Hello,

We sell action toys under our own brand and have them made under contract. For next year we want a large infrared remote control robot: an armoured fighting machine for children from about six, with its own handset. We expect to sell 60,000 a year.

On the shelf it has to look like a steel war machine, about 480 mm tall, no wider than 320 mm with its arms hanging, and no more than 1.8 kg with its cells. It should carry weapons, but nothing may fire. On the floor it must appear to walk, with legs and arms moving, and also glide at 100 mm/s or more on smooth indoor floors and turn both ways. The head should look about, with lights and battle sounds. It must stop when the child lets go of the key.

Children will set the arms and elbows by hand, and a pose has to stay. They will also push the robot along while it is stopped and pick it up by whatever sticks out. That must not break it, and a projecting part must take a 90 N pull. It must stand on a slope of 8 degrees with its arms held out.

Robot and handset run on AA cells, 6 V in the robot, for an hour of play. The cells must be out of reach without a tool, and the fastener must not get lost. The handset gives eleven commands, fits within 130 x 90 x 40 mm, and works from in front of or behind the robot.

Our retailers test to EN 71-1 and IEC 62115. Where the legs move under power, a 5 mm rod must not enter any gap.

The maker is a general toy factory with toolmaking, moulding, decorating, sewing, electronics and assembly. Suppliers nearby do pressings, castings, turned parts, springs, rubber, wire goods and packaging.

Regards

## Design

**A tall toy that has to seem to walk**

At 480 mm and 1.6 kg, the robot weighs 16 N. Real steps would put it on one foot. The legs stand 51 mm either side of the middle, and I take the centre of mass at half height, 240 mm. To bring it over one boot the body must lean atan(51/240), or 12 degrees, at every step, and it would fall on the first rug edge. Stiff legs on wheels are safe, but they only glide.

So both boots stay on the floor and roll. Each has its own motor. If one boot stands while the other rolls past it, the legs swing and it looks like a shuffle. Both together glide, and opposite ways turn.

That only works if the trunk stays upright. Each leg is 200 mm from hip to ankle, with a hidden link 24 mm behind it. The two form a parallelogram, so trunk and sole stay parallel. The legs must also swing oppositely, or the trunk would sink forward over both boots. A crank on each leg works a flat rod in the trunk, and a centre-pivoted rocker joins the two rods.

A separate hip motor is the alternative. At 10 degrees of stride, half the weight pushes each boot outward with 7.8 x tan 10 = 1.4 N, so a hip motor would need 1.4 x 0.2 = 0.28 N m a leg before friction, and would have to keep time with the wheels. The boots can do this work themselves. A magnet on the rocker and a Hall sensor on the board tell the controller when to change boots, at 8 degrees. Stops in the pelvis end the stride at 10.

**The boots**

A 130-size motor gives 1 mN m at 7,000 rpm. Four spur stages, 10:30, 10:30, 10:32 and 10:36, make 103.7 to 1. At 65% efficiency that is 0.067 N m, or 4.2 N at a 32 mm wheel. The speed is 67.5 rpm x 100.5 mm = 113 mm/s. A step rolls one boot 4 x 200 x sin 8 = 111 mm, about a second.

For a turn, 4.2 N on boots 102 mm apart gives 0.43 N m. The toe rollers carry about 6.8 N, 93 mm ahead of the axles. If they skid at a friction of 0.25 they ask 0.16 N m, so they are hard, smooth acetal, while the wheels have TPE tyres. The tyres, two on each axle, scrub as well. A turn first opens the stride to its stops, which puts each axle 35 mm ahead of or behind the middle, and its tyres sit 22 mm to either side: at a friction of 0.8 that is 8.9 x 0.8 x 41 mm = 0.29 N m more. By this rough sum nothing is left, so turning is in doubt until it is tested.

A child who pushes the stopped robot drives the gears backwards. The output gear therefore runs free on the axle and drives it through a face-tooth clutch. With 15 N of spring on 45 degree teeth at 5.8 mm radius and a friction of 0.15, it slips at 15 x 5.8 x 1.35 = 0.12 N m, above what the motor needs and below what hurts the teeth.

The gears are acetal, three of them on 2 mm steel pins, in a two-part PA6 case. The case also carries ankle and link, so the weight goes straight to axle and roller and the sole is only a cover.

**The linkage has no clutch**

If a child pushes both boots the same way, the rocker blocks the legs. I size for 34 N on each boot: 34 x 200/24 = 283 N in a rod. The cranks' cored 6.5 mm pins then see 280 x 4 mm over 27 mm³, or 41 MPa, which acetal bears. The rocker's 7 mm stud on the ABS frame takes both rods: 560 x 2.15 mm over 33 mm³, or 36 MPa, close to its limit. A clutch here would let the legs lose their timing, so the stud must grow to 9 mm: 560 x 2.15 mm over 71 mm³ is 17 MPa. The rocker then needs a larger bore and a wider washer under its screw.

**Arms, head and weapons**

The same rods rock the shoulders up to 12 degrees, so the arms need no motors. A hand must not force the rods, though. Each arm is taken along by its shoulder hub through a 5 mm ball in a wheel with twelve notches. With an 18 N spring, 40 degree flanks and a friction of 0.15 it lets go at 18 x 12 x 1.63 = 0.35 N m. That puts only 17.5 N in the rod, at the 20 mm crank. The left arm has a stop that keeps it off the dish. Elbows hold by two squeezed rubber rings, about 0.3 N m.

Half the permitted width is 160 mm. With the arm's axis at 110 mm there are 50 left for half a limb. The fist reaches 147 mm on the left and the gun 139 on the right.

The head turns 30 degrees each way. A reversing motor would need end switches. Instead a bought gearmotor turns an 8 mm crank in a slotted lever, 16 mm from the neck's axis, and asin(8/16) is 30 degrees. The motor gives 0.05 N m at the crank, and never less at the head; a light head on a greased hub asks a few mN m.

Gun, cannon and dish are fixed shapes with nothing to fire. Cannon and dish stand on channel-shaped posts that pass the torso's back and are screwed to bosses in its front. Webs tie those bosses to roof and flank for the 90 N pull.

**Shells**

At 60,000 a year the robot's shells are injection moulded, in 2 mm ABS sprayed silver. All but the boots are front and back halves with screws from behind, so the face stays clean, and bosses, ribs and half-round seats draw straight out. Blow moulding would give hollow limbs in one piece, but no seats for hubs, pegs and screws. Lenses, visor and knee guards are polycarbonate; the visor is smoked, to hide a receiver that still sees infrared. Rods, rocker, cranks and hubs are acetal, and shafts are headed steel wire.

Thighs are scooped round the hip axis and each shin has a cuff that fills the boot's opening, to keep out the 5 mm rod.

**Power, keys and wires**

Four AA cells sit in the back. The boot motors draw 0.25 A each, the neck 0.15 and the speaker 0.2, together 0.85 A. With lamps and controller it is about 1 A, so an hour without a pause takes about 1 Ah. Both battery doors have a captive M2.5 screw in a brass insert. One 70 x 50 mm board runs the robot.

One receiver looks forward through the visor and one out of the back of the head, each with 60 degrees clear all round. The handset has a silicone key mat with eleven keys, over two AA cells.

Motor leads run past the hips and down inside the legs to a connector at each ankle, with a loop that lets a boot be plugged in before it goes on. Board sockets that take the same plug have the same pin-out.

**Order of assembly**

Rods, rocker, cranks and links go on the hip frame first. Then come the fronts of torso and pelvis, the board and the leg fronts. Arms, head, cannon and dish are laid in as units, and the backs close over them. Boots are built and run by themselves, then pushed up and pinned. Each back is held by the next piece down, and the boots' pressed pins are not meant to come out, so trunk, legs and boots are not meant to be opened for service.

**Check against the brief**

The model that follows still has the thin rocker stud, the slow gears and a weak gun mount. All three hold up its release for tooling.

- Volume, 60,000 a year: met by moulded parts and bought standard ones; tooling is not costed.
- Height: met, 480 mm with legs together and 478 in stride.
- Width: met, 286 mm.
- Mass: estimated at 1.6 kg, to be weighed.
- Glide: met on fresh cells only, 113 mm/s; it drops as they run down. The motor's winding takes 6 x 0.25/0.9 = 1.7 V, and 1.7 + 4.3 x 100/113 = 5.5, so below 5.5 V it is too slow. The boots need a faster gear ratio, worked out from the voltage that the cells still give after an hour at 1 A; it will cost some push in turns, and some of the gear friction that holds the robot on a slope.
- Steel look, weapons that cannot fire: met.
- Walking look, moving head, lights and sounds: met. The head has no home position, so it stops wherever it is.
- Turning: in doubt, to be tested on real floors with the stride open; if it sticks, the tyres need less grip.
- Stop on release: not shown yet. The controller's program must stop the motors when the key's code ceases, and be tested. The slide switch is the only other stop.
- Poses: met by calculation: the shoulder holds three times what the raised gun arm asks, the elbow five times what the levelled gun asks; the dry rings' wear and loss of squeeze are to be tested.
- Pushing while stopped: the clutch protects the gears. The linkage is sized for 34 N a boot, with little to spare on the 7 mm stud; to be tested with the 9 mm one.
- 90 N pull: to be tested, on every projecting part. The gun would fail: 90 N sideways at its muzzle is 90 x 124/16 = 700 N on each of its two screws, or 135 MPa in the fist's 2 mm wall. It needs a keyed seat on the fist.
- Slope: to be tested. 8 degrees moves the centre of mass 34 mm; the roller is 53 mm ahead, which leaves 19 for outstretched arms. Facing uphill it has the wheels only 40 mm behind, 6 to spare, and then rocks back onto the heel skids at 69. Only gear friction keeps it from rolling.
- 6 V from AA cells: met. One hour: to be tested.
- Cells behind a tool, captive screw: met.
- Handset: met, eleven keys, 113 x 78 x 33 mm over diode and keys.
- Infrared: met in front and behind, with a receiver facing each way. At the robot's sides it relies on reflections, to be tested.
- 5 mm rod: drawn under 5 mm at hips and ankles through the stride, to be tested with the rod. It does fit between the boots, 14 mm apart at the ankle caps, and between the right thigh's holster and the hanging fist, about 9 mm apart; the buyer has yet to say whether those gaps count.
- EN 71-1 and IEC 62115: to be tested.

design.py (build123d, millimetres) builds the pieces and their assembly, and ends with product, the parts list, where each made piece names the folder of its shop programs. Its other words: bodies: what moves as one, the first standing still; joins: how the copies of a body hold; joints: a tree, each at 0 in the pose drawn; holds_by: the pair that keeps a setting, or hand, or load; flexible: thin and springy; stops: copies that meet at the end of a range; loops: pins that close a linkage; couples: gears, screws, belts and cables; followers: pushed along until they touch; rolls: how it runs on the floor; springs: their two ends; cables: drawn only; order: each copy with the way it comes from, and how far; show: about six seconds of the product at work; along: threaded on before the wire is fixed; beside: lies by the product; yearly: how many are made in a year; spec: the ratings, loads, sizes and flows of such a product; drives: what moves each axis; tools: tool points with their payload. Part 1 of 5:

FILE: design.py
"""Infrared remote-controlled combat robot with its handset. Left and right are the robot's own; it faces -y."""

import math
from bisect import bisect
from functools import cache
from itertools import accumulate
from typing import NamedTuple

from build123d import *


# ================================================================ sizes
FRONT, BACK = -1, 1  # the two halves of a shell
RIGHT, LEFT = -1, 1

# Moulding practice
WALL, TRIM, TRIM_GAP, GROOVE, RELIEF, LOW_RELIEF = 2.0, 1.8, 0.15, 0.8, 1.2, 0.9
DRAFT, PIN_DRAFT, CORE_DRAFT, SHELL_DRAFT = 1.0, 0.7, 0.6, 1.5
SHUT_DRAFT, LIP_LEAN = 3.0, 60  # of a rim beside which steel shuts on steel; of the downhill wall of a groove on a steep face
CORNER_R, ROOT_R, GATE_ROOM = 1.0, 0.8, 0.7  # inside corners between walls, and at the roots of ribs and bosses; left for a gate's vestige
SECTIONS, SEAM = 24, 90  # sections of a loft; where a revolve starts
PLAY, PIVOT_PLAY, LEAD_IN = 0.2, 0.1, 0.6  # of a moulded running fit, and of the pivots that keep the robot upright
# 2.6 mm tapping screws and their bosses
SCREW_D, SCREW_LENGTH, PILOT_D, CLEAR_D, BOSS_D, BOSS_LONGEST = 2.6, 8, 2.1, 2.9, 5.4, 16
WELL_D, WELL_BORE, REGISTER, PEG_D, WEB = 8.6, 5.8, 1.2, 3, 1.2

# Axes
HIP_Z, SHOULDER_Z, LEG_X, LEG_LENGTH = 258, 360, 51, 200
ELBOW_X, ELBOW_Z = 110, -62  # from the middle of the shoulder axis
STRIDE, STRIDE_MOST, HEAD_TURN, HEAD_MOST = 8, 10, 22, 30
ELBOW_MOST, LEFT_STOPS = 60, (-170, 135)  # the right arm clicks all round; the left one meets a lug on the torso before it reaches the dish
ANKLE_Z = HIP_Z - LEG_LENGTH * math.cos(math.radians(STRIDE))

# Boot drive, from the floor under the ankle
MODULE, PINION_TEETH, WHEEL_TEETH, SHIFT, BACKLASH = 0.5, 10, (30, 30, 32, 36), 0.25, 0.1
AXLE_Y, AXLE_Z, AXLE_D, AXLE_HALF = 40, 16, 3, 26
IDLER_Y, IDLER_Z, IDLER_WIDE, SKID_Y = -53, 7.5, 12, 69  # the toe roller and the heel skid: the robot stands on 10 degrees with its arms out
SHAFT_Y = [AXLE_Y - sum(MODULE * (PINION_TEETH + z) / 2 for z in WHEEL_TEETH[k:]) for k in range(5)]  # motor, three pins, axle
GEAR_X, GEAR_FACE, GEAR_PIN_D = (-5, -1.5, 2, 5.5), 2.5, 2
CASE_FROM, CASE_SPLIT, CASE_TO, CASE_WALL = -8, 2, 12, 1.6
CASE_SCREWS, CASE_FEET, FOOT_OUT, FOOT_Z = ((-28, 10.2), (12, 33), (36, 33)), (-21, 17), 4.5, 10
LINK_PIN, MOTOR_END = (-10, 12), CASE_FROM - WALL - 27
CLUTCH_TEETH, CLUTCH_X, CLUTCH_SPRING = 6, 8.5, (0.7, 5, 9, 12.5)  # wire, outside, fitted, free: 15 N, which slips at 0.12 N m
CLUTCH_TOOTH_R, CLUTCH_GROOVE_R = (4.6, 7), (4.3, 8)  # from, to; the dog's grooves clear the ends of the gear's teeth and run out at its rim
WHEEL_X, WHEEL_WIDE, RIM_D, TYRE_BORE, SOLE_Z = 17, 10, 26, 25.3, 2.5
TYRE_RING = (4.5, 6.5, 0.5)  # on the rim, in a groove of the tyre: from, to, high
CHEEK_X, CAP_D, CAP_HUB_D, CAP_HUB_X, ANKLE_PIN = 38.5, 31, 7, 24.8, (3, 70)
SHIN_HALF, SLEEVE_D, HEEL_PIN_HALF, HEEL_HOLE_D = 24.4, 7, 13.5, 3.6
ANKLE_PLUG, ANKLE_PLUG_AT = (5.8, 8, 13), (8, 42)  # a JST PH wire-to-wire pair; the y of its middle and the z of its foot
TOE_PEGS = (12, 30)  # heights over the sole

# Stride linkage
LINK_Y, LINK_X, LINK_HUB, LINK_WIDE, LINK_DEEP, LINK_WALL = 24, -14.6, 7.8, 9.6, 11, 2.3
LINK_BOW = ((0, 0), (-11, -19), (-11, -80), (0, -LEG_LENGTH))
HIP_SHAFT_D, HIP_END, HIP_PIN_D, TAIL_HALF, TAIL_DEEP, TAIL_WALL = 5, 42, 6.5, 6, 13, 2.6
CRANK_X, CRANK_THICK, CRANK_PEGS, HIP_CRANK, SHOULDER_CRANK, CRANK_PIN_D = -17, 4, (-65, -91), 24, 20, 5
ROD_X, ROD_Y, ROD_THICK, ROD_GUIDES, GUIDE_D, FORK_HALF = 24, -22, 3.2, (280, 333), 5.2, 11.5
ROCKER_Z, ROCKER_Y, ROCKER_THICK, ROCKER_HIGH, ROCKER_PIN_D, ROCKER_STUD_D = 304, -24, 4, 20, 5.5, 7
MAGNET, MAGNET_X, MAGNET_Y, MAGNET_POST_D, SENSOR_OFFSET = (4, 2), 11, -9, 6.4, 3.5  # the Hall sensor lies beside the magnet's path
RAIL_X, RAIL_TOP = (25, 27.4), 209  # in the pelvis
LUG_NECK, LUG_HOOK, HOOK_HALF, HOOK_THICK = (-44, -48), -52.3, 2.8, 3.6  # on the hip crank, from the hip axis
WAIST_Z, WAIST_Y, WAIST_PEG_D = 270, (35.2, 37.4), 7.6
FRAME_Y, FRAME_HALF = -17, 31.5
FRAME_ON_TORSO, FRAME_ON_PELVIS = ((0, 286, -23), (-10, 322, -32), (10, 322, -32)), ((-8, 241, -26), (8, 241, -26))  # x, z, y of the seat
ROD_LIFT, ROD_MOST = (HIP_CRANK * math.sin(math.radians(a)) for a in (STRIDE, STRIDE_MOST))
ARM_SWING, ARM_MOST = (math.degrees(math.asin(lift / SHOULDER_CRANK)) for lift in (ROD_LIFT, ROD_MOST))

# Shoulder and elbow
HUB_X, HUB_D, HUB_END, HUB_HEX = 53.7, 14, 91.7, 8
COLLAR_X, DETENT_R, DETENT_THICK, DETENT_STEP, BALL_D = 71.5, 11, 4, 30, 5
NOTCH_HALF, DETENT_SPRING = 40, (0.7, 4.8, 9.5, 13)  # 18 N: a click holds 0.35 N m, three times what the raised gun arm asks
DETENT_X, DETENT_TUBE, BALL_R = HUB_END + DETENT_THICK / 2, 8, 12
DETENT_GATE_Z, GATE_POCKET_D = 6.2, 2.6  # on the wheel's outer face
ARM_WIDE, ARM_SHANK, ARM_PEGS, ARM_RIM, KNUCKLE_R, TRUNNION_D, RING_CORD, ELBOW_STOP = 14, (-1, 13), (-9, -36), 3.6, 15.5, 10, 2, 9
RING_X, RING_SQUEEZE = ARM_WIDE / 2 + 1.6, 0.2  # fitted dry, the two rings hold 0.3 N m, five times what the levelled gun asks
ELBOW_SCREW_Z = ELBOW_Z - 17.5  # close to the rings, which push the forearm's halves apart
STOP_RADII, STOP_HALF, STOP_X = (14.8, 23.5), 10, 76.4  # the left armour's lug, half its angle, and the end of the torso's lug
ARM_PEG_D, LEG_PEG_D = 4.4, 3.8  # the pegs that carry the limbs

# Neck drive
NECK_D, NECK_LEVER_Z, NECK_TOP, NECK_KEY_Z, NECK_PIN_D = 20, 376, 414, 406, 3.6
NECK_MOTOR_Y, NECK_MOTOR_Z, NECK_EARS = 16, 368, ((-17, 357), (17, 357))
NECK_CRANK = NECK_MOTOR_Y * math.sin(math.radians(HEAD_MOST))

# Cannon, dish, gun and trim
CANNON_LAMP, CANNON_SCREW, DISH, DISH_D, DISH_SCREW, STALK_SCREW, TAB = (-51.5, 432), (-49, 380), (72, 438), 58, 10, (52, 390), 2.4
CHANNEL_HALF, CHANNEL_DEEP, POST_WEB = 7, 11, 22  # the posts of cannon and dish, and the reach of the webs on their bosses
DISH_RIM, DISH_BACK, FEED_TIP, STALK_FOOT, STALK_LEADS_Z = -18, -6, -27, 402.4, 406.2
GUN_AT, GUN_MOUNTS, GUN_SEAT = (-122, -34), ((6, -143), (6, -159)), 14
BUTTON, BADGE_PEGS, VENT_PEGS = (51, 374, 19), ((-17, 324), (17, 324)), ((44, 361.5), (58, 361.5))
VENT_END = -20  # the y at which the vent panel ends on top of the pod
MASK_PEGS, VISOR_PEGS, EYES = ((-16, 432), (16, 432), (0, 414)), ((-6, 436), (6, 436)), ((-8, 446), (8, 446))
RECEIVERS, RECEIVER_LENS, RECEIVER_FIELD = {FRONT: 442, BACK: 448}, (4.5, 2.6), 60  # one behind the visor, one in the back of the head
GUARD_PEGS, GUARD_RIM, KNEE_LAMP = ((-12, -88), (12, -88), (0, -148)), -13, (0, -120)
GUARD_SLOT = 3.9  # for the far peg, so that the two mouldings may shrink differently

# Electrics. The cells are AA, IEC R6.
CELL_PITCH, CELL_LENGTH, BAY_HALF, BAY_DEEP, DOOR_DEEP, STRIP = 15, 50.3, 29, 15, 4.2, 0.4
BAY_Z, PACK_Y = 324, 52
DOOR_THREAD, DOOR_SCREW, DOOR_NECK, RETAINER, INSERT = 2.5, 8, (1.9, 3), (5, 2.1, 0.5), (3.5, 4)  # a captive M2.5 screw in a brass insert
INSERT_DEEP = RETAINER[2] + 0.3
BOARD, BOARD_Z, BOARD_Y, BOARD_HOLES, BOARD_THICK = (70, 50), 308, -8, (27, 19), 1.6
SPEAKER_Z, SPEAKER_Y, SPEAKER_D, SPEAKER_HIGH, SPEAKER_SLOTS = 350, -44, 40, 5.5, (-16, -12.5, -9, 9, 12.5)
SWITCH_X, SWITCH_Y, SWITCH_Z, SWITCH_HOLES, SWITCH_THROW = 49, 40, 357, 7.5, 3
EYE_Y, KNEE_LAMP_Y, SPEAKER_LEADS_Z, PLUG_PITCH = -29, -27, 339, {"XH": 2.5, "PH": 2, "ZH": 1.5}
# The main board's JST sockets: x, z from its middle, the way the pins count (degrees from +x), series and ways. Those that are alike have the same pin-out.
SOCKETS = {
    "supply": (0, -21, 0, "XH", 2), "right leg": (-14, -21, 0, "PH", 4), "left leg": (14, -21, 180, "PH", 4), "cannon": (-31, 6, 90, "ZH", 2),
    "dish": (31, 6, 90, "ZH", 2), "speaker": (-14, 21, 0, "PH", 2), "head": (0, 21, 0, "PH", 5), "neck": (14, 21, 0, "PH", 3),
}

# Handset
HANDSET_AT, HANDSET_TURN, HANDSET_TOP, HANDSET_BOTTOM = (170, -125), -25, 12, 18.5
KEY_RINGS, KEY_IN, KEY_OUT, KEY_GAP, KEY_MIDDLE, SMALL_KEYS = (-24, 24), 11, 17, 3, 13, (-10, 10)
MAT, HANDSET_BOARD, HANDSET_PEGS = 0.8, (40, 94), [(x, z) for x in (-15, 15) for z in (-41.5, 41.5)]
COMB_Y, KEY_TRAVEL, KEY_SKIRT, PILL, PILL_SUNK = -8, 1.1, (1.2, 1.9), (4, 0.6), 0.2  # the board's face; a skirt's reach round its key, inside and outside
AIR_WIDE, AIR_DEEP = 1.5, 0.3  # the air channels under the mat
CELL_PADS_Z, DIODE_PADS_Z = -44, 43

# ================================================================ modelling aids
X, Y, Z = Vector(1, 0, 0), Vector(0, 1, 0), Vector(0, 0, 1)
# For each axis, the plane on which outlines are drawn: (y, z) along X, (x, z) along Y, (x, y) along Z.
SPOT = {"X": lambda u, v, w: Vector(w, u, v), "Y": lambda u, v, w: Vector(u, w, v), "Z": lambda u, v, w: Vector(u, v, w)}
CUT, COMMON = Mode.SUBTRACT, Mode.INTERSECT


def sin(a):
    return math.sin(math.radians(a))


def cos(a):
    return math.cos(math.radians(a))


def tan(a):
    return math.tan(math.radians(a))


def rect(u0, u1, v0, v1, r=0):
    return (u0, v0, r), (u1, v0, r), (u1, v1, r), (u0, v1, r)


def flipped(points):
    return tuple((-p[0], *p[1:]) for p in reversed(points))


def disc(u, v, d):
    return rect(u - d / 2, u + d / 2, v - d / 2, v + d / 2, d / 2)


def both(*points):
    """A symmetric outline from its right half."""
    return points + flipped([p for p in points if p[0]])


def outline(axis, points, w, grow=0.0):
    """A closed wire through corners (u, v) or (u, v, radius) at the level w, moved outward by grow."""
    corners = [Vector(p[0], p[1]) for p in points]
    hand = math.copysign(1, sum(a.cross(b).Z for a, b in zip(corners, corners[1:] + corners[:1])))
    arcs, edges = [], []
    for k, (c, p) in enumerate(zip(corners, points)):
        a, b = (c - corners[k - 1]).normalized(), (corners[(k + 1) % len(corners)] - c).normalized()
        turn = math.atan2(a.cross(b).Z, a.dot(b))
        out = (a + b).normalized().cross(Z) * hand
        c, r = c + out * (grow / math.cos(turn / 2)), p[2] if len(p) > 2 else 0
        way = math.copysign(1, turn * hand)
        r = r and max(r + way * grow, 0.1)
        run = r * math.tan(abs(turn) / 2)
        arcs.append([SPOT[axis](q.X, q.Y, w) for q in (c - a * run, c - out * (way * r * (1 / math.cos(turn / 2) - 1)), c + b * run)])
    for arc, after in zip(arcs, arcs[1:] + arcs[:1]):
        if (arc[2] - arc[0]).length > 1e-5:
            edges.append(Edge.make_three_point_arc(*arc))
        if (after[0] - arc[2]).length > 1e-5:
            edges.append(Edge.make_line(arc[2], after[0]))
    return Wire(edges)


def slab(axis, points, w0, w1, draft=DRAFT, grow=0.0):
    """An outline extruded from w0, where it has its size, to w1; it narrows by the draft (widens, if that is negative)."""
    base = outline(axis, points, w0, grow)
    if not draft:
        return Solid.extrude(Face(base), SPOT[axis](0, 0, w1 - w0))
    return Solid.make_loft([base, outline(axis, points, w1, grow - abs(w1 - w0) * tan(draft))], ruled=True)


def turned(axis, u, v, profile):
    """A profile of (diameter, level) pairs, revolved about the line through (u, v). It is closed over the axis."""
    ends = [(0, profile[0][1])] * bool(profile[0][0]) + list(profile) + [(0, profile[-1][1])] * bool(profile[-1][0])
    spots = [SPOT[axis](u + d / 2 * cos(SEAM), v + d / 2 * sin(SEAM), w) for d, w in ends]
    return Solid.revolve(Face(Wire.make_polygon(spots)), 360, Axis(SPOT[axis](u, v, 0), SPOT[axis](0, 0, 1)))


def post(axis, u, v, d, w0, w1, draft=PIN_DRAFT):
    """A round post or hole of diameter d at w0; it narrows toward w1 by the draft (widens, if that is negative)."""
    return turned(axis, u, v, [(d, w0), (d - 2 * abs(w1 - w0) * tan(draft), w1)])


def lozenge(axis, points, w0, parting, w1, draft=DRAFT):
    """An outline that has its size at the parting and narrows both ways."""
    return Solid.make_loft([outline(axis, points, w, -abs(w - parting) * tan(draft)) for w in (w0, parting, w1)], ruled=True)


def corners_at(shape, axis, level):
    """The edges of a shape that lie in the plane at that level."""
    return [edge for edge in shape.edges() if all(abs(p.dot(SPOT[axis](0, 0, 1)) - level) < 1e-4 for p in edge.positions([0, 0.3, 1]))]


def blunted(tool, axis, level, r=CORNER_R):
    """A tool for a pocket, rounded all round its floor at that level."""
    return tool.fillet(r, corners_at(tool, axis, level))


def roots_on(shape, axis, level):
    """The edges round all that stands on the largest face at that level."""
    plate = max((face for face in shape.faces() if len(corners_at(face, axis, level)) == len(face.edges())), key=lambda face: face.area)
    return [edge for wire in plate.inner_wires() for edge in wire.edges()]


def seams(part):
    """The edges in which the last feature meets the rest of the part that is being built."""
    new = set(part.edges(Select.NEW))
    return [edge for edge in part.edges() if edge in new]


def joined(*solids):
    return solids[0].fuse(*solids[1:]) if len(solids) > 1 else solids[0]


class Form(NamedTuple):
    """A smooth body along Z that is parted at y = 0. Rows: z, x from, x to, depth to the front, depth to the back, fullness (2 an ellipse, 5 nearly square).
    An end is left open, with a rim of that draft, or closed by (length, roundness from the front: 1 a dome and 0.2 nearly square, fullness from the side)."""

    rows: tuple
    start: tuple = None
    end: tuple = None
    rim: float = DRAFT


class Block(NamedTuple):
    """A flat-faced body that is parted at y = 0: its outline (x, z), its depths to the front and back, the radius of its edge, and its draft."""

    corners: tuple
    front: float
    back: float
    edge: float
    draft: float = SHELL_DRAFT


class Drum(NamedTuple):
    """A round body whose axis, X or Z, lies in the parting: its place across (z or x), its diameter, and its ends."""

    axis: str
    across: float
    d: float
    start: float
    end: float


def eased(rows, count):
    """Rows at even steps on curves through the given ones, which never overshoot."""
    steps = [math.hypot(b[0] - a[0], max(abs(v - u) for u, v in zip(a[1:-1], b[1:-1]))) for a, b in zip(rows, rows[1:])]
    rates = [[(v - u) / h for u, v in zip(a, b)] for a, b, h in zip(rows, rows[1:], steps)]
    slopes = [rates[0], *([2 * p * q / (p + q) if p * q > 0 else 0 for p, q in zip(a, b)] for a, b in zip(rates, rates[1:])), rates[-1]]
    out = []
    for i in range(count):
        s, k = i * sum(steps) / (count - 1), 0
        while k < len(steps) - 1 and s > steps[k]:
            s, k = s - steps[k], k + 1
        t, h = s / steps[k], steps[k]
        out.append(
            tuple(
                (1 + 2 * t) * (1 - t) ** 2 * a + t * (1 - t) ** 2 * h * p + t * t * (3 - 2 * t) * b + t * t * (t - 1) * h * q
                for a, b, p, q in zip(rows[k], rows[k + 1], slopes[k], slopes[k + 1])
            )
        )
    return out


@cache
def stations(form, side, wall, count):
    """Rows (z, x from, x to, depth, fullness) of one half, wall inside the outer face, with its ends closed."""
    rows = [(z, x0, x1, front if side == FRONT else back, n) for z, x0, x1, front, back, n in form.rows]
    near = [(rows[max(k - 1, 0)], rows[min(k + 1, len(rows) - 1)]) for k in range(len(rows))]
    rows = [
        (r[0], *(r[i] + way * wall * math.hypot(1, (b[i] - a[i]) / (b[0] - a[0])) for i, way in ((1, 1), (2, -1), (3, -1))), r[4])
        for r, (a, b) in zip(rows, near)
    ]
    for way, closing in ((1, form.start), (-1, form.end)):
        (z, x0, x1, deep, n), *rest = rows[::way]
        if closing:
            length, round_, full = closing
            lean, ends = deep * tan(2 * SHELL_DRAFT), []
            for f in (-0.7 / deep, 0.03, 0.1, 0.2, 0.35, 0.5, 0.65, 0.78, 0.88, 0.95, 0.985, 1):
                half = (x1 - x0) / 2 * ((max(f, -0.03) + 0.08) / 1.08) ** round_
                rise = (length - wall - lean) * (1 - (1 - max(f, 0) ** full) ** (1 / full)) + lean * f
                ends.append((z + way * (wall + rise), (x0 + x1) / 2 - half, (x0 + x1) / 2 + half, deep * f, n))
        else:
            ends = [(z - way * (1 + wall), x0, x1, deep, n)]
        rows = (ends + rest)[::way]
    return eased(rows, count)


def arch(n, count=12):
    """Evenly spaced points over the upper half of a unit superellipse, and their spacing."""
    turns = [k * math.pi / 300 for k in range(1, 300)]
    fine = [1 + 0j, *(complex(math.copysign(abs(math.cos(t)) ** (2 / n), math.cos(t)), math.sin(t) ** (2 / n)) for t in turns), -1 + 0j]
    run = [0, *accumulate(abs(b - a) for a, b in zip(fine, fine[1:]))]
    spots = [(bisect(run, s := run[-1] * k / count) - 1, s) for k in range(1, count)]
    return [fine[0], *(fine[i] + (fine[i + 1] - fine[i]) * (s - run[i]) / (run[i + 1] - run[i]) for i, s in spots), fine[-1]], run[-1] / count


@cache
def skin(form, side, wall=0.0, past=1.0):
    """One half of a form, wall inside its outer face, lofted from a little past the parting. Its flanks lean in by the draft."""
    if isinstance(form, Drum):
        d, w0, w1 = form.d - 2 * wall, form.start + wall, form.end - wall
        lean, (u, v) = d / 2 * tan(SHELL_DRAFT), (0, form.across) if form.axis == "X" else (form.across, 0)
        return turned(form.axis, u, v, [(0, w0), (d, w0 + lean), (d, w1 - lean), (0, w1)])
    if isinstance(form, Block):
        top = side * ((form.front if side == FRONT else form.back) - wall)
        block = slab("Y", form.corners, -side * past, top, form.draft, past * tan(form.draft) - wall)
        return block.fillet(max(form.edge - wall, 0.5), block.edges().filter_by_position(Axis.Y, top - 0.01, top + 0.01))
    wires = []
    for z, x0, x1, deep, n in stations(form, side, wall, SECTIONS):
        half, high, (curve, step) = (x1 - x0) / 2, deep + past, arch(n)
        lean = min(high * tan(SHELL_DRAFT), half / 2)
        points = [Vector((x0 + x1) / 2 + p.real * (half - lean * p.imag), side * (p.imag * high - past), z) for p in curve]
        ways = [Vector(-lean, way * side * high, 0) * step for way in (1, -1)]
        wires.append(Wire([Edge.make_spline(points, ways, parameters=list(range(len(points))), scale=False), Edge.make_line(points[-1], points[0])]))
    return Solid.make_loft(wires)


def depth(forms, side, x, z, wall=0.0):
    """How far the outermost of these forms stands from the parting at (x, z)."""
    found = [0]
    for form in forms:
        if not isinstance(form, Form):
            found += [side * point.Y for point, _ in skin(form, side, wall).find_intersection_points(Axis((x, 0, z), Y))]
            continue
        rows = stations(form, side, wall, 120)
        for a, b in zip(rows, rows[1:]):
            if a[0] <= z < b[0]:
                _, x0, x1, deep, n = (p + (q - p) * (z - a[0]) / (b[0] - a[0]) for p, q in zip(a, b))
                found.append(deep * max(1 - abs((2 * x - x0 - x1) / (x1 - x0 - deep * tan(SHELL_DRAFT))) ** n, 0) ** (1 / n))
    return max(found)


def skins(forms, side, wall=0.0):
    return [skin(form, side, wall, 1 + wall / 4 + k / 5) for k, form in enumerate(forms)]


def bodies(forms, side, wall=0.0):
    """The halves of several forms as one solid."""
    return joined(*skins(forms, side, wall))


def beyond(side, level=0.0):
    """All that lies on the other side of the parting."""
    return slab("Y", rect(-600, 600, -600, 600), level, level - side * 200, 0)


def raised(form, side, high, outlines):
    """Relief on a form: outlines seen along Y, standing so high above its face."""
    return list(Compound([slab("Y", o, side * 2, side * 80, 0) for o in outlines]).intersect(skin(form, side, -high)).solids())


def sunk(form, side, deep, outlines, end=2):
    """Tools for recesses in a form, so deep below its face. They end that far from the parting."""
    return list(Compound([slab("Y", o, side * end, side * 80, 0) for o in outlines]).cut(skin(form, side, deep)).solids())


def stripe(points, width):
    """The outline of a band along a line of points."""
    line = [complex(*p) for p in points]
    ways = [(b - a) / abs(b - a) for a, b in zip(line, line[1:])]
    sides = [1j * (a + b) / (1 + (a * b.conjugate()).real) * width / 2 for a, b in zip(ways[:1] + ways, ways + ways[-1:])]
    return [(p.real, p.imag) for p in [p + s for p, s in zip(line, sides)] + [p - s for p, s in zip(line, sides)][::-1]]


def scored(form, lines, width):
    """Tools for grooves on a steep part of a form's front, along lines that have the downhill side on their left. That wall leans back, so it leaves no feather edge."""
    tools = []
    for line in lines:
        band = [Vector(x, 0, z) for x, z in stripe(line, width)]
        low, high = band[:len(line)], band[len(line):][::-1]
        pairs = [(a + (b - a) * f, c + (d - c) * f) for a, b, c, d in zip(low, low[1:], high, high[1:]) for f in (0, 0.5)] + [(low[-1], high[-1])]
        sections = []
        for lip, back in pairs:
            y, rise, over = -depth([form], FRONT, lip.X, lip.Z), width / tan(LIP_LEAN), lip * 2 - back
            sections.append(Wire.make_polygon([back + Y * (y + rise), over + Y * (y - rise), over + Y * (y - 15), back + Y * (y - 15)]))
        tools.append(Solid.make_loft(sections, ruled=True))
    return list(Compound(tools).cut(skin(form, FRONT, GROOVE)).solids())


def overlay(form, corners, thick):
    """A trim plate with that outline, which lies on the front of a form."""
    return Compound(slab("Y", corners, -2, -80, 0).intersect(skin(form, FRONT, -TRIM_GAP - thick)).solids()).cut(skin(form, FRONT, -TRIM_GAP))


def trim_pegs(form, places, d):
    """Pegs behind a trim plate, through the wall under it."""
    return [post("Y", x, z, d, -depth([form], FRONT, x, z, -TRIM_GAP - TRIM / 2), 1 - depth([form], FRONT, x, z, WALL), PIN_DRAFT) for x, z in places]


def peg_holes(form, places, d):
    return [post("Y", x, z, d + 0.1, -depth([form], FRONT, x, z) - 4, 4 - depth([form], FRONT, x, z, WALL), 0) for x, z in places]


class Shell(NamedTuple):
    """A hollow link of two moulded halves: its forms, the places (x, z) of the screws that go in from behind, and its longest boss."""

    forms: tuple
    screws: tuple
    boss: float = BOSS_LONGEST


def open_ends(forms, side):
    """Wedges that trim the open ends of the forms, with draft."""
    ends = [(form.rows[k][0], way, tan(form.rim)) for form in forms if isinstance(form, Form) for k, way, closed in ((0, -1, form.start), (-1, 1, form.end)) if not closed]
    return [
        slab(
            "X",
            [(-side * 10, z + way * 10 * lean), (side * 80, z - way * 80 * lean), (side * 80, z + way * 6), (-side * 10, z + way * 6)],
            -200, 200, 0,
        )
        for z, way, lean in ends
    ]


@cache
def envelope(forms, side):
    """The inside of a half shell out to the middle of its wall, with all that lies past its parting."""
    mid = bodies(forms, side, WALL / 2)
    return joined(mid.cut(*ends) if (ends := open_ends(forms, side)) else mid, beyond(side))


def hollow(forms, side):
    """What is taken from a half body to leave its wall."""
    return [bodies(forms, side, WALL), beyond(side), *open_ends(forms, side)]


def within(forms, side, features):
    """Bosses and ribs, ended inside the wall of the half shell."""
    return list(joined(*features).intersect(envelope(forms, side)).solids())


def rooted(part, forms, side, *features):
    """Adds bosses or ribs to the half shell that is being built, and rounds their roots and their own upright inside corners."""
    ribs, ring = joined(*features), [Vector(cos(a), 0, sin(a)) / 5 for a in range(10, 360, 45)]
    add(within(forms, side, [ribs]))
    roots = [edge for edge in seams(part) if abs(edge.center().Y) > 0.01]
    upright = [edge for edge in part.edges() if abs(edge.tangent_at(0.5).Y) > 0.999 and edge not in roots]
    corners = [edge for edge in upright for solid in ribs.solids() if 4 < sum(solid.is_inside(edge @ 0.5 + step) for step in ring) < len(ring)]
    fillet(roots + corners, ROOT_R)


@cache
def seat_level(shell, x, z):
    """The y at which a front boss meets its well: 2 mm in front of the parting, unless the boss would be too long or too short."""
    room = round(depth(shell.forms, FRONT, x, z, WALL))
    return max(min(-2, shell.boss - room), SCREW_LENGTH - room)


def screw_bosses(shell, side):
    """In front, bosses; behind, wells whose tips take the bosses and line the halves up."""
    if side == FRONT:
        return [post("Y", x, z, BOSS_D, seat_level(shell, x, z), -70, -PIN_DRAFT) for x, z in shell.screws]
    return [post("Y", x, z, WELL_D, seat_level(shell, x, z) - REGISTER, 70, -PIN_DRAFT) for x, z in shell.screws]


def pilot(forms, side, x, z, level, d=PILOT_D):
    """The cored hole of a boss, from its top at that level down to the wall, or as deep as a core pin may go."""
    floor = min(depth(forms, side, x + u, z + v, WALL) for u, v in ((d / 2, 0), (-d / 2, 0), (0, d / 2), (0, -d / 2)))
    return post("Y", x, z, d + tan(CORE_DRAFT), level - side / 2, side * min(floor, side * level + 9 * d), CORE_DRAFT)


def well_bore(x, z, seat, deep):
    """The socket for a boss, with its lead-in; the screw's clearance hole; and the way for its head and the driver."""
    socket, floor = BOSS_D + PLAY, seat + WALL
    mouth = [(socket + 0.6, seat - REGISTER - 0.1), (socket, seat - REGISTER + 0.4), (socket, seat)]
    return turned("Y", x, z, [*mouth, (CLEAR_D, seat), (CLEAR_D, floor), (WELL_BORE, floor), (WELL_BORE + 2 * deep * tan(PIN_DRAFT), floor + deep)])


def screw_holes(shell, side):
    levels = [(x, z, seat_level(shell, x, z)) for x, z in shell.screws]
    return [pilot(shell.forms, FRONT, x, z, y) if side == FRONT else well_bore(x, z, y, 100) for x, z, y in levels]


def notch(axis, u0, u1, side, deep, w0, w1):
    """A drafted notch in the rim of a half shell, cut along X or Z. It spans u0 to u1 along the rim."""
    lean = tan(3)
    corners = [(u0 - lean, -side), (u1 + lean, -side), (u1 - deep * lean, side * deep), (u0 + deep * lean, side * deep)]
    return slab(axis, [(y, u) if axis == "X" else (u, y) for u, y in corners], w0, w1, 0)


def rib(u0, u1, v0, v1, side, level=0.0):
    """A rib with that section (x, z) at its top, which runs from the level out to the wall of a half shell."""
    return slab("Y", rect(u0, u1, v0, v1), level, side * 70, -PIN_DRAFT)


def bearing_rib(axis, across, half, face, back, end, side):
    """A rib from face to back across an axis, X or Z. Its ends turn into two gussets, which run along the axis to the end."""
    wing = [(face, half), (end, half), (end, half - WEB), (back, half - WEB)]
    corners = [(w, across + way * u) for way in (1, -1) for w, u in wing[::-way]]
    return slab("Y", [(w, u) if axis == "X" else (u, w) for w, u in corners], 0, side * 70, -PIN_DRAFT)


def boss_webs(shell, side, places, half, thick=WEB):
    """Webs along z that stiffen the bosses and wells through which a limb's halves share its load."""
    return [rib(x - thick / 2, x + thick / 2, z - half, z + half, side, seat_level(shell, x, z) - REGISTER - 0.3 if side == FRONT else 0.5) for x, z in places]


def hub_bore(hand, z, end):
    """The seat of a shoulder hub, which follows the hub's draft."""
    return post("X", 0, z, HUB_D + PLAY + 0.1, hand * (HUB_X - 3), hand * end, CORE_DRAFT)


def half_round(axis, across, d, w0, w1):
    """A round seat whose axis, X or Z, lies in the parting."""
    return post(axis, *((0, across) if axis == "X" else (across, 0)), d, w0, w1, 0)


def boss(x, z, side, level, d=BOSS_D):
    """A boss with its top at the level, which runs out to the wall of a half shell."""
    return post("Y", x, z, d, level, side * 70, -PIN_DRAFT)


def span(a, b):
    return min(a, b), max(a, b)


# ================================================================ the skin
# Trunk and head, in place
CHEST = Form(
    (
        (276, -51, 51, 38, 38, 3), (286, -53, 53, 40, 39, 3), (302, -60, 60, 44, 42, 3), (322, -66, 66, 49, 44, 3), (345, -70, 70, 52, 45, 3),
        (391, -70, 70, 53, 44, 3),
    ),
    None, (28, 0.2, 1.8), SHUT_DRAFT,
)
POD = Form(((326, 25, 65, 57, 48, 4.5), (402, 33, 71, 57, 48, 4.5)), (17, 0.25, 2), (42, 0.15, 1.9))
BELLY = Form(((282, -26, 26, 46, 20, 5), (306, -30, 30, 48, 20, 5)), (7, 0.12, 3), (7, 0.12, 3))
PACK = Block(rect(-41, 41, 282, 374, 8), 20, PACK_Y, 4)
NECK_COLLAR = Drum("Z", 0, 29, 380, 393.8)
TORSO = Shell((CHEST, POD, BELLY, PACK, NECK_COLLAR), ((-46, 299), (46, 299), (-55, 333), (52, 340), (-27, 378), (24, 378)))
HIPS = Form(((197, -40, 40, 43.5, 42.5, 4), (240, -46, 46, 44, 43, 3.4), (258, -53, 53, 44, 43, 3.2), (281.4, -55, 55, 42, 42, 3.1)), (30, 0.55, 1.8), None, SHUT_DRAFT)
# What the pelvis sweeps out of a thigh, as (x, radius about the hip axis): the gap between the two stays under 5 mm through the whole stride
HIP_SWEEP = ((53.8, 0), (52.2, 11), (51, 19), (48.3, 26), (44.9, 32), (40.4, 39), (38.1, 46), (35.5, 51), (32, 55), (27.5, 58), (22.5, 60.2), (14, 62))
PELVIS = Shell((HIPS,), ((-42, 270), (42, 270), (0, 222)))
SKULL = Form(
    ((394, -25, 25, 35, 27, 2.3), (420, -30, 30, 37, 30, 2.2), (436, -32, 32, 37, 32, 2.1), (476, -33, 33, 37, 33, 2.1)),
    (13, 0.45, 2.4), (34, 0.95, 2.1),
)
CREST = Form(((455, -10, 10, 37, 15, 5), (478, -9, 9, 36, 15, 5)), (6, 0.15, 2.5), (16, 0.15, 2.2))
HELMET = Shell((SKULL, CREST), ((0, NECK_KEY_Z), (-17, 458), (17, 458)))
CANNON_BODY, PEDESTAL = Block(rect(-65, -38, 417, 446, 7), 30, 22, 4), Block(rect(-59, -39, 391.5, 424, 5), 17, 15, 3)
CANNON = Shell((CANNON_BODY, PEDESTAL), ((-49, 405), (-51.5, 424)))
# Legs, from the hip axis and the middle of the leg
THIGH = Form(
    (
        (-208, -23, 23, 22, 29, 3.4), (-175, -25, 25, 25, 30, 3.2), (-145, -28, 28, 29, 32, 3), (-110, -31, 31, 32, 34, 2.8), (-84, -29, 29, 30, 32, 2.7),
        (-60, -30, 30, 32, 33, 2.6), (-6, -31, 31, 32, 33, 2.6),
    ),
    None, (32, 0.75, 2.1), SHUT_DRAFT,
)
# The cuff fills the boot's opening to under 5 mm through the whole stride, so that no finger gets in
ANKLE_CUFF = Form(
    (
        (-208, -SHIN_HALF, SHIN_HALF, 27, 34, 3.8), (-196, -SHIN_HALF, SHIN_HALF, 29, 35, 3.8), (-189, -25.6, 25.6, 29.5, 35.4, 3.8),
        (-183, -25.6, 25.6, 29.5, 35.4, 3.8), (-179, -25.2, 25.2, 27.9, 34.6, 3.7), (-174, -23, 23, 23.6, 30, 3.4), (-163, -19, 19, 18, 23, 3.2),
    ),
    None, (5, 0.2, 2), SHUT_DRAFT,
)
HOLSTER = Block(rect(-36, -20, -72, -44, 4), 11, 11, 2)
LEG_SCREWS = ((12, -32), (-18, -106), (18, -106), (9, -180))
LEGS = {LEFT: Shell((THIGH, ANKLE_CUFF), LEG_SCREWS), RIGHT: Shell((THIGH, ANKLE_CUFF, HOLSTER), flipped(LEG_SCREWS))}
GUARD = Form(
    ((-172, -27, 27, 34, 1, 2.7), (-145, -32, 32, 38, 1, 2.7), (-115, -35.5, 35.5, 42, 1, 2.6), (-90, -35.5, 35.5, 42, 1, 2.6), (-60, -34.5, 34.5, 37, 1, 2.6))
)
GUARD_EDGE = ((-31, -164), (GUARD_RIM, -130), (GUARD_RIM, -88), (-34, -65))  # seen from the side
BOOT_DOME = Form(((-64, -41, 41, 88, 1, 3), (74, -41, 41, 88, 1, 3)), (54, 0.7, 2), (52, 0.55, 2))
BOOT = Shell((BOOT_DOME,), ((-21, -41), (21, -41), (-10, 58), (10, 58)), 22)
LEG_OPENING = rect(-26.5, 26.5, -31, 36, 14)
TOE_EDGE = both((0, -1.5), (17, -1.5, 4), (24, -12, 10), (23, -28, 12), (14, -43, 6), (4, -45), (0, -49))
# Arms, from the shoulder axis and the middle of the trunk
RIGHT_SLEEVE = Form(
    ((-48, -132, -87, 24, 24, 2.4), (-30, -129, -82, 26, 26, 2.4), (-8, -122, -79, 26, 26, 2.6), (18, -114, -79, 25, 25, 2.6)),
    None, (14, 0.5, 2.2), SHUT_DRAFT,
)
SHIELD = Form(((-1, -123, -76, 30, 29, 3.2), (14, -119, -75, 30, 29, 3), (27, -108, -74, 27, 25, 3), (47, -93, -73, 22, 18, 3)), (7, 0.15, 3), (10, 0.75, 2))
PAULDRON = Form(((-39, 80, 132, 28, 28, 3.2), (-8, 78, 135, 29, 29, 3.6), (8, 77, 138, 29, 29, 4.2), (30, 77, 141, 29, 29, 4.2)), (24, 0.4, 2.2), (19, 0.12, 2))
LEFT_CUFF = Form(((-48, 89, 131, 23, 23, 2.4), (-5, 91, 129, 22, 22, 2.4)), None, (12, 0.5, 2), SHUT_DRAFT)
ARM_COLLARS = {hand: Drum("X", 0, 29, *span(hand * (COLLAR_X + PLAY), hand * 90)) for hand in (RIGHT, LEFT)}
ARMOURS = {
    RIGHT: Shell((RIGHT_SLEEVE, SHIELD, ARM_COLLARS[RIGHT]), ((-88, 28), (-107, 8), (-95, -28))),
    LEFT: Shell((PAULDRON, LEFT_CUFF, ARM_COLLARS[LEFT]), ((106, 16), (127, 13), (124, -20))),
}
RIGHT_FOREARM = Form(
    (
        (-140, -131, -103, 14, 14, 2.2), (-120, -132, -102, 15, 15, 2.2), (-106, -133, -97, 18, 18, 2.3), (-90, -133, -93, 20, 20, 2.4),
        (-75, -131, -91, 20, 20, 2.6), (-43, -129, -91, 19, 19, 2.6),
    ),
    (6, 0.5, 2), (19, 0.45, 2),
)
LEFT_FOREARM = Form(
    (
        (-136, 108, 138, 14, 14, 2.2), (-116, 104, 139, 16, 16, 2.2), (-102, 99, 139, 18, 18, 2.3), (-88, 96, 137, 20, 20, 2.4), (-75, 93, 133, 20, 20, 2.6),
        (-43, 91, 129, 19, 19, 2.6),
    ),
    (6, 0.5, 2), (19, 0.45, 2),
)
RIGHT_FIST = Form(((-174, -136, -97, 19, 19, 4), (-126, -135, -95, 19, 19, 4)), (9, 0.2, 2.5), (12, 0.25, 2.2))
LEFT_FIST = Form(((-166, 106, 147, 19, 19, 4), (-118, 105, 147, 19, 19, 4)), (9, 0.2, 2.5), (12, 0.25, 2.2))
THUMB = Form(((-172, 104, 118, 22, 10, 2.6), (-124, 102, 119, 22, 10, 2.6)), (9, 0.5, 2.2), (10, 0.5, 2.2))
FOREARMS = {
    RIGHT: Shell((RIGHT_FOREARM, RIGHT_FIST), ((-111, ELBOW_SCREW_Z), (-116, -151))),
    LEFT: Shell((LEFT_FOREARM, LEFT_FIST, THUMB), ((112, ELBOW_SCREW_Z), (131, -144))),
}
# The gun, about its barrel
GUN_BODY = Block(((-17, -119, 5), (16, -119, 5), (18, -172, 5), (12, -184, 5), (-12, -184, 5), (-17, -172, 5)), 13, 13, 3)
GUN_BARREL = Form(((-275, -8, 8, 8, 8, 2), (-256, -8.5, 8.5, 8.5, 8.5, 2), (-225, -9, 9, 9, 9, 2), (-190, -9, 9, 9, 9, 2)), (11, 0.9, 1.6), (5, 0.6, 2))
GUN_TUBE = Form(((-228, -6, 6, 5, 27, 3), (-177, -6, 6, 5, 27, 3)), (6, 0.2, 2.5), (6, 0.2, 2.5))
GUN_BAND = Drum("Z", 0, 21, -210, -174)
GUN = Shell((GUN_BODY, GUN_BARREL, GUN_BAND, GUN_TUBE), ((0, -130), (0, -171), (0, -242)))
# The handset stands on its end, with its keys to the front.
HANDSET_BODY = Block(((-33, -53, 24), (34, -53, 26), (44, 8, 40), (39, 55, 13), (-27, 54, 24), (-27, 18, 8), (-34, 9, 12)), HANDSET_TOP, HANDSET_BOTTOM, 4)
HANDSET = Shell((HANDSET_BODY,), ((-24.6, -14), (29, -16), (30, 38)))


# ================================================================ surface detail and trim, as outlines (x, z) seen from the front
def bars(x0, x1, heights, width, r=0):
    return [rect(x0, x1, z, z + width, r) for z in heights]


BREAST_PANELS = [((-57, 365, 2), (-53, 343, 4), (-32, 338), (-4.5, 336, 1), (-4.5, 364, 1)), rect(4.5, 21, 336, 364, 1)]
NECKLINE, NECKLINE_END = both((0, 375), (8, 380), (19, 386), (19, 389)), 23  # its top wall stands square to the draw, that far from the parting
RIB_LINE = stripe([(-49, 315), (-32, 310), (0, 309), (32, 310), (49, 315)], 1.6)
COLLAR_EMBLEM = [stripe([(-10, 372.5), (0, 367), (10, 372.5)], 1.8), disc(0, 372, 4)]
CHEST_CREASES = [((-53, 376), (-36, 377), (-20, 374.5)), ((-51, 372.5), (-27, 372.5))]
POD_STRAP = ((42, 330), (36, 283), (45, 283), (56, 330))
POD_GROOVES = [((BUTTON[0] + way * 14.5, 380), (BUTTON[0] + way * 13, 392))[::-way] for way in (-1, 1)]
BUTTON_SPOKES = [stripe([(BUTTON[0] + r * cos(a), BUTTON[1] + r * sin(a)) for r in (2, 7.5)], 1.2) for a in range(30, 360, 60)]
BELLY_GROOVES = bars(-21, 21, (290, 296), 1.6)
BADGE_EDGE = both((0, 333), (25, 333.5, 2), (30, 328, 2), (23, 316, 3), (2, 314.5))
BADGE_FEATHERS = [stripe([(hand * 9, z), (hand * x, z + 1)], 1.5) for hand in (RIGHT, LEFT) for x, z in ((25, 328), (20, 319.5))]
BADGE_SHIELD = both((0, 318), (5, 323), (5, 330), (0, 330))
VENT_EDGE = ((39, 358, 1), (63.5, 358, 1), (63.5, 384, 6), (56, 404), (47, 404), (39, 384, 6))
VENT_SLATS = bars(46, 56, (386.5, 391), 1.6)
BELT = (264, 275)
BELT_FRONT = [rect(x0, x1, *BELT, 1) for x0, x1 in ((-44, -25), (-23, -8), (-6, 6), (8, 23), (25, 44))]
BELT_BACK = [rect(x0, x1, *BELT, 1) for x0, x1 in ((-34, -13), (-11, 11), (13, 34))]
HIP_PLATE = ((6, 239, 2), (27, 236, 2), (30, 252, 2), (10, 250, 2))
HIP_RIVETS = [disc(x, z, 3) for x, z in ((-24, 243), (-27, 257), (-18, 258), (-10, 257))]
HIP_SEAMS = [stripe([(-5, 261), (-5, 236), (-16, 225)], 1.4), stripe([(2, 261), (2, 234), (16, 225)], 1.4)]

BROW_PLATE = both((0, 451.6), (6.8, 451.6), (12, 456), (17, 467), (0, 471))
CHEEK_GUARD = ((18.2, 410.5), (21, 409.5), (26, 421), (28.5, 436), (28.5, 452), (27.6, 452), (22.2, 437), (23.7, 425.8), (18.6, 418.5))
CREST_SLIT = rect(-6, 6, 463, 465.5)
NAPE_GROOVES = bars(-18, 18, range(420, 439, 6), 2, 1)
MASK_EDGE = both((2, 401), (9, 402.5), (17, 411), (17.5, 419), (22.5, 426), (21, 437), (27, 454), (16.5, 455), (13, 446), (10.5, 433), (2, 431))
CHIN_GUARD = both((0, 408), (7, 409), (12, 418), (8, 419), (0, 417.5))
MOUTH = both((0, 420.5), (8, 421.5, 1), (12, 427.5, 1), (0, 426.5))
VISOR_EDGE = both((2.4, 431 + GATE_ROOM), (10.2, 433.3), (12.7, 446), (15.8, 454.5), (12.4, 455.4), (7, 451.2))
CANNON_TOP_RIBS = [rect(x, x + 2.4, 444, 448.5) for x in (-59, -52.7, -46.4)]
CANNON_SIDE_RIBS = bars(-40, -36.2, range(424, 437, 6), 2.4)
CANNON_SLIT = rect(-57, -46, 443.2, 444.4)
DISH_DIMPLES = [(18 * cos(a), 18 * sin(a)) for a in range(15, 360, 30)]
PEDESTAL_GROOVES = bars(-55, -43, range(396, 409, 4), 1.6)

LATTICE = [((-78, 41), (-82, 31.5), (-91, 34)), ((-96, 30), (-86, 27), (-85, 16), (-81, 12), (-81, 6), (-90, 9)), ((-101, 25), (-97, 11), (-110, 14))]
SLEEVE_SLASHES = [stripe([(-108, -7), (-96, -11)], 2.6), stripe([(-111, -15), (-99, -19)], 2.6)]
CUFF_BAND = ((-126, -36), (-103, -30), (-87, -24), (-91, -45), (-127, -45))
PAULDRON_MARKS = [stripe([(88, 4), (131, 4)], 1.6), ((88, -13), (96, -13), (92, -4)), ((104, -13), (111, -13), (108, -4))]
FOREARM_PLATE = {RIGHT: rect(-123, -100, -77, -64, 1.5), LEFT: ((104, -82, 2), (129, -82, 2), (130, -100, 5), (107, -100, 5))}
FOREARM_RINGS = {  # middle, half width, height
    RIGHT: ((-114.5, 15, -101), (-115.5, 13.5, -108), (-116.5, 12, -115), (-117, 11.5, -121)),
    LEFT: ((110.5, 14, -64), (111.5, 14, -70), (113, 14, -76)),
}
FINGERS = {  # the x of each groove, its foot and its top
    (RIGHT, BACK): ((-126, -117, -108), -170, -158),
    (LEFT, FRONT): ((123, 131, 139), -162, -136),
    (LEFT, BACK): ((123, 131, 139), -162, -151),
}
GUN_SIGHT, GUN_RIVETS = rect(-10, 4, -134, -124, 1.5), ((-11, -167), (12, -167))
SIGHT_GROOVES, BAND_GROOVE = bars(-8.5, 2.5, (-132.2, -129.6, -127), 1.2), rect(-0.6, 0.6, -208, -186)
GUN_PANELS, GUN_RINGS = [rect(6.5, 8, -179, -124), rect(-10, 3, -161, -139, 2)], (-256, -251)

THIGH_BAND = stripe([(-26, -56), (-16, -54), (-8, -44), (-2, -40.5), (4, -40.5), (9, -44), (16, -54), (26, -57)], 2.8)
THIGH_VENTS = {
    RIGHT: [*(bar for ends in ((-22, -7), (-4, 9)) for bar in bars(*ends, (-62, -67.5, -73), 2, 0.9)), stripe([(15, -74), (21, -62)], 2)],
    LEFT: [rect(-w, w, z - 1.5, z + 1.5, 1) for w, z in ((17, -28), (19, -38), (20, -48), (21, -58))],
}
CALF_GROOVES = bars(-20, 20, (-78, -85, -92, -135, -142, -149), 2.4, 1)
KNEECAP = both((0, -134), (14, -131, 12), (24, -104, 20), (23, -82, 10), (0, -74))
BOOT_STRAPS = {
    RIGHT: [((-29, -24), (-28, -30), (-14, -38), (9, -39), (9, -28), (-20, -24)), rect(-2, 2, -50, -43, 1)],
    LEFT: [both((0, -45), (12, -44.5), (21, -42.5), (21, -46), (7, -50), (0, -50.5)), *(rect(x - 1.2, x + 1.2, -34.6, -28) for x in range(-9, 10, 6))],
}
RIGHT_INSTEP = [((way * 7, -45), (way * 16, -44), (way * 25, -40), (way * 32, -33))[::-way] for way in (-1, 1)]
LEFT_INSTEP = [((31, z + 11), (22, z + 4), (10, z), (-10, z), (-22, z + 4), (-31, z + 11)) for z in (-36, -41.5)]
LEFT_STRAP_EDGE = ((22, -41.8), (12, -44), (0, -44.5), (-12, -44), (-22, -41.8))  # the toe strap's upper wall leans back along this line
HEEL_GROOVES = [((-24, z - 5), (-10, z), (10, z), (24, z - 5)) for z in (48, 54)]
TOE_GROOVES = range(9, 34, 8)  # heights over the sole

HANDSET_GRIPS = [
    ((19, 45, 2), (28, 49, 4), (35, 40, 8), (38.5, 8, 20), (35, -19, 6), (25, -17, 4), (20, -2, 4), (26, 22, 22)),
    ((-29, -30, 1), (-25, -30, 1), (-23, -3, 8), (-24, 9, 1), (-29, 5, 3)),
]
GRIP_GROOVES = [stripe([(28, z), (41, z + 6)], 2.2) for z in (-11, 1, 15)]


# ================================================================ battery bays
def bay_sizes(cells, z, face):
    """Half the bay's width, the levels of its door's seat and of its floor, and the height of the door's screw."""
    return cells * CELL_PITCH / 2 + 0.3, face - DOOR_DEEP, face - DOOR_DEEP - BAY_DEEP, z + BAY_HALF + 6


def door_edge(cells, z, slide=0):
    half = cells * CELL_PITCH / 2 + 3
    return rect(-half, half, z - BAY_HALF - 3, z + BAY_HALF + 11 + slide, 3)


def contact_places(cells):
    """The bridges and the terminals of cells in series, each as (x, end of the bay)."""
    lanes = [(k - (cells - 1) / 2) * CELL_PITCH for k in range(cells)]
    return [((a + b) / 2, (-1) ** k) for k, (a, b) in enumerate(zip(lanes, lanes[1:]))], [(lanes[0], -1), (lanes[-1], -1)]


def cell_pocket(cells, z, face, top, draft, grow):
    """Rounded along its sides. The contacts stand in the corners at its ends."""
    half, _, floor, _ = bay_sizes(cells, z, face)
    pocket = slab("Y", rect(-half, half, z - BAY_HALF, z + BAY_HALF), floor - grow, top, draft, grow)
    return pocket.fillet(CORNER_R + grow, [edge for edge in pocket.edges() if abs(edge.center().X) > 1 and edge.center().Y < top - 1])


def bay_steps(cells, z, face, grow):
    """The door's recess, the cells' pocket, and the stepped hole for the screw's retainer, insert and tip, grown into their walls."""
    _, seat, _, screw = bay_sizes(cells, z, face)
    draft, top = -PIN_DRAFT if grow else -CORE_DRAFT, seat - INSERT_DEEP
    hole = [
        (CLEAR_D, seat - 7), (CLEAR_D, top - INSERT[1]), (INSERT[0] - 0.09, top - INSERT[1]), (INSERT[0] - 0.09, top - 0.3), (INSERT[0] + 0.5, top),
        (RETAINER[0] + 0.3, top), (RETAINER[0] + 0.4, seat + 1),
    ]
    return [
        slab("Y", door_edge(cells, z, 3), seat - grow, face + 1, draft, PLAY + grow),
        cell_pocket(cells, z, face, seat + 1, draft, grow),
        post("Y", 0, screw, RETAINER[0] + grow, seat - 7 - grow, seat + 1, draft) if grow else turned("Y", 0, screw, hole),
    ]

def door_slot(z, face):
    """The core's finger that opens the slot for the door's tab."""
    end = z - BAY_HALF - 3
    return slab("Y", rect(-6.4, 6.4, end - 4, end + 0.5), face - WALL, face - DOOR_DEEP - 3, -3)


def bay_cuts(cells, z, face):
    """The bay with its cell ribs and contact posts left standing, and the slots for the contacts' tangs."""
    _, _, floor, _ = bay_sizes(cells, z, face)
    bridges, terminals = contact_places(cells)
    standing = [slab("Y", rect(x - 0.7, x + 0.7, z - 18, z + 18), floor - 1, floor + 3) for x, _ in bridges]
    for x, end in bridges:
        standing += [
            slab("Y", rect(x + u - 0.9, x + u + 0.9, *span(z + end * (BAY_HALF - 1), z + end * (BAY_HALF - 2.4))), floor - 1, floor + 3, 0)
            for u in (-12.5, 12.5)
        ]
    for x, end in terminals:
        standing += [
            slab("Y", rect(x + u - 0.9, x + u + 0.9, *span(z + end * (BAY_HALF - 1), z + end * (BAY_HALF - 2.4))), floor - 1, floor + 3, 0) for u in (-5, 5)
        ]
    slots = [
        slab("Y", rect(x - 2, x + 2, *span(z + end * (BAY_HALF - 0.05), z + end * (BAY_HALF - 1.05))), floor + 0.5, floor - 3, 0)
        for x, end in bridges + terminals
    ]
    return [joined(*bay_steps(cells, z, face, 0)).cut(*standing), *slots, door_slot(z, face)]


def door(cells):
    """Drawn with its outer face at y = 0. Its screw stays in it, behind a retainer, and lifts it about its tab when it is undone."""
    screw, end = BAY_HALF + 6, -BAY_HALF - 3
    with BuildPart() as part:
        add(slab("Y", door_edge(cells, 0), -DOOR_DEEP, 0))
        add(slab("Y", door_edge(cells, 0), -DOOR_DEEP - 1, -WALL + 0.2, DRAFT, -1.5), mode=CUT)
        add([slab("Y", rect(-cells * CELL_PITCH / 2 - 2, cells * CELL_PITCH / 2 + 2, z - 0.6, z + 0.6), -1, -DOOR_DEEP, 0) for z in (-14, 14)])  # ribs that hold the cells down
        add(slab("Y", rect(-6, 6, end - 2.8, end + 1), -DOOR_DEEP, -WALL - 0.1, 0))  # tab
        add(post("Y", 0, screw, WELL_D, -0.5, -DOOR_DEEP))
        add(
            turned("Y", 0, screw, [(DOOR_THREAD + PLAY, -DOOR_DEEP - 1), (DOOR_THREAD + PLAY, WALL - DOOR_DEEP), (WELL_BORE, WALL - DOOR_DEEP), (WELL_BORE + 0.1, 1)]),
            mode=CUT,
        )
        add([slab("Y", rect(-8, 8, z, z + 1.4), -0.5, 1, 0) for z in (16, 19, 22)], mode=CUT)  # thumb grip
    return part.part


def make_battery_door():
    return door(4)


def make_handset_door():
    return door(2)


# ================================================================ torso
def neck_seat():
    return half_round("Z", 0, NECK_D + 0.4, NECK_LEVER_Z, 397)


def torso_notches(side):
    """Seats for neck and shoulders; behind, ways for the posts of cannon and dish; in front, one for the cannon's leads."""
    if side == BACK:
        tabs = [notch("Z", x - CHANNEL_HALF - 0.55, x + CHANNEL_HALF + 0.55, side, CHANNEL_DEEP + PLAY, z + 4, z + 15) for x, z in (CANNON_SCREW, STALK_SCREW)]
    else:
        tabs = [notch("Z", CANNON_SCREW[0] - 2, CANNON_SCREW[0] + 2, side, 3.4, CANNON_SCREW[1] + 4, CANNON_SCREW[1] + 15)]
    return [neck_seat(), *(hub_bore(hand, SHOULDER_Z, 75) for hand in (RIGHT, LEFT)), *tabs]


def torso_bearings(side):
    """Ribs under the neck and behind each shoulder. Gussets tie them to the wall, so that the robot can be lifted by its head or an arm."""
    shoulders = [bearing_rib("X", SHOULDER_Z, 11.2, hand * (HUB_X + 0.3), hand * (HUB_X + 2), hand * 72, side) for hand in (RIGHT, LEFT)]
    return [bearing_rib("Z", 0, 16.2, NECK_LEVER_Z + 3.5, NECK_LEVER_Z + 5.3, 395, side), *shoulders]


def post_webs(hand, x, z):
    """Tie the boss of the cannon or the dish to the roof and the flank, so that the robot can be lifted by either."""
    return [rib(x - WEB / 2, x + WEB / 2, z, z + POST_WEB, FRONT), rib(*span(x, x + hand * POST_WEB), z - WEB / 2, z + WEB / 2, FRONT)]


WAIST_TAB = ((-12, 280.5), (-12, WAIST_Z - 7.5, 5), (12, WAIST_Z - 7.5, 5), (12, 280.5))


def waist_tab(side):
    """Hangs into the pelvis and takes its peg, so that the shells carry what bends the waist."""
    return slab("Y", WAIST_TAB, *(side * y for y in WAIST_Y), 0).cut(post("Y", 0, WAIST_Z, WAIST_PEG_D + 2 * PLAY, side * 30, side * 40, 0))


def shoulder_rings(side):
    return [skin(Drum("X", SHOULDER_Z, 20, *span(hand * 62, hand * COLLAR_X)), side) for hand in (RIGHT, LEFT)]


def blended(part, side, *bulges):
    """Adds bulges to the half shell that is being built, and rounds the crease round each."""
    for bulge in bulges:
        add(bulge)
        fillet([edge for edge in seams(part) if side * edge.center().Y > 0], CORNER_R)


def make_torso_front():
    forms = TORSO.forms
    chest, pod, belly, _, collar = skins(forms, FRONT)
    with BuildPart() as part:
        add(chest)
        blended(part, FRONT, pod, belly)
        add(collar)
        add([*sunk(CHEST, FRONT, GROOVE, [*BREAST_PANELS, RIB_LINE]), *sunk(CHEST, FRONT, GROOVE, [NECKLINE], NECKLINE_END), *scored(CHEST, CHEST_CREASES, 1.2)], mode=CUT)
        add(sunk(BELLY, FRONT, GROOVE, BELLY_GROOVES), mode=CUT)
        add(raised(CHEST, FRONT, RELIEF, COLLAR_EMBLEM))
        add(raised(CHEST, FRONT, LOW_RELIEF, [POD_STRAP]))
        add(raised(POD, FRONT, 3, [disc(*BUTTON)]))
        add([*sunk(POD, FRONT, GROOVE - 3, BUTTON_SPOKES), *scored(POD, POD_GROOVES, 1.2)], mode=CUT)
        add(shoulder_rings(FRONT))
        add(hollow(forms, FRONT), mode=CUT)
        # inside
        speaker_seat = post("Y", 0, SPEAKER_Z, SPEAKER_D + 3, SPEAKER_Y + 2.5, -70, -PIN_DRAFT).cut(
            turned("Y", 0, SPEAKER_Z, [(SPEAKER_D + 0.4, SPEAKER_Y + 3), (SPEAKER_D + 0.3, SPEAKER_Y), (SPEAKER_D - 1.6, SPEAKER_Y), (SPEAKER_D - 2.3, -71)])
        )
        mounts = [*FRAME_ON_TORSO, (*CANNON_SCREW, 0), (*STALK_SCREW, 0)]
        for bearing in torso_bearings(FRONT):
            rooted(part, forms, FRONT, bearing)
        lowest, *upper = (boss(x, z, FRONT, y) for x, z, y in mounts)
        rooted(part, forms, FRONT, speaker_seat, *screw_bosses(TORSO, FRONT), *upper, *post_webs(RIGHT, *CANNON_SCREW), *post_webs(LEFT, *STALK_SCREW))
        add(within(forms, FRONT, [lowest]))  # stands on the edge of the belly's recess
        add(waist_tab(FRONT))
        add([*screw_holes(TORSO, FRONT), *(pilot(forms, FRONT, x, z, y) for x, z, y in mounts), *torso_notches(FRONT)], mode=CUT)
        add([*peg_holes(CHEST, BADGE_PEGS, PEG_D), *peg_holes(POD, VENT_PEGS, PEG_D)], mode=CUT)
        add([slab("Y", rect(x - 0.7, x + 0.7, SPEAKER_Z - 8, SPEAKER_Z + 7, 0.7), -47, -56, 0) for x in SPEAKER_SLOTS], mode=CUT)
    return part.part
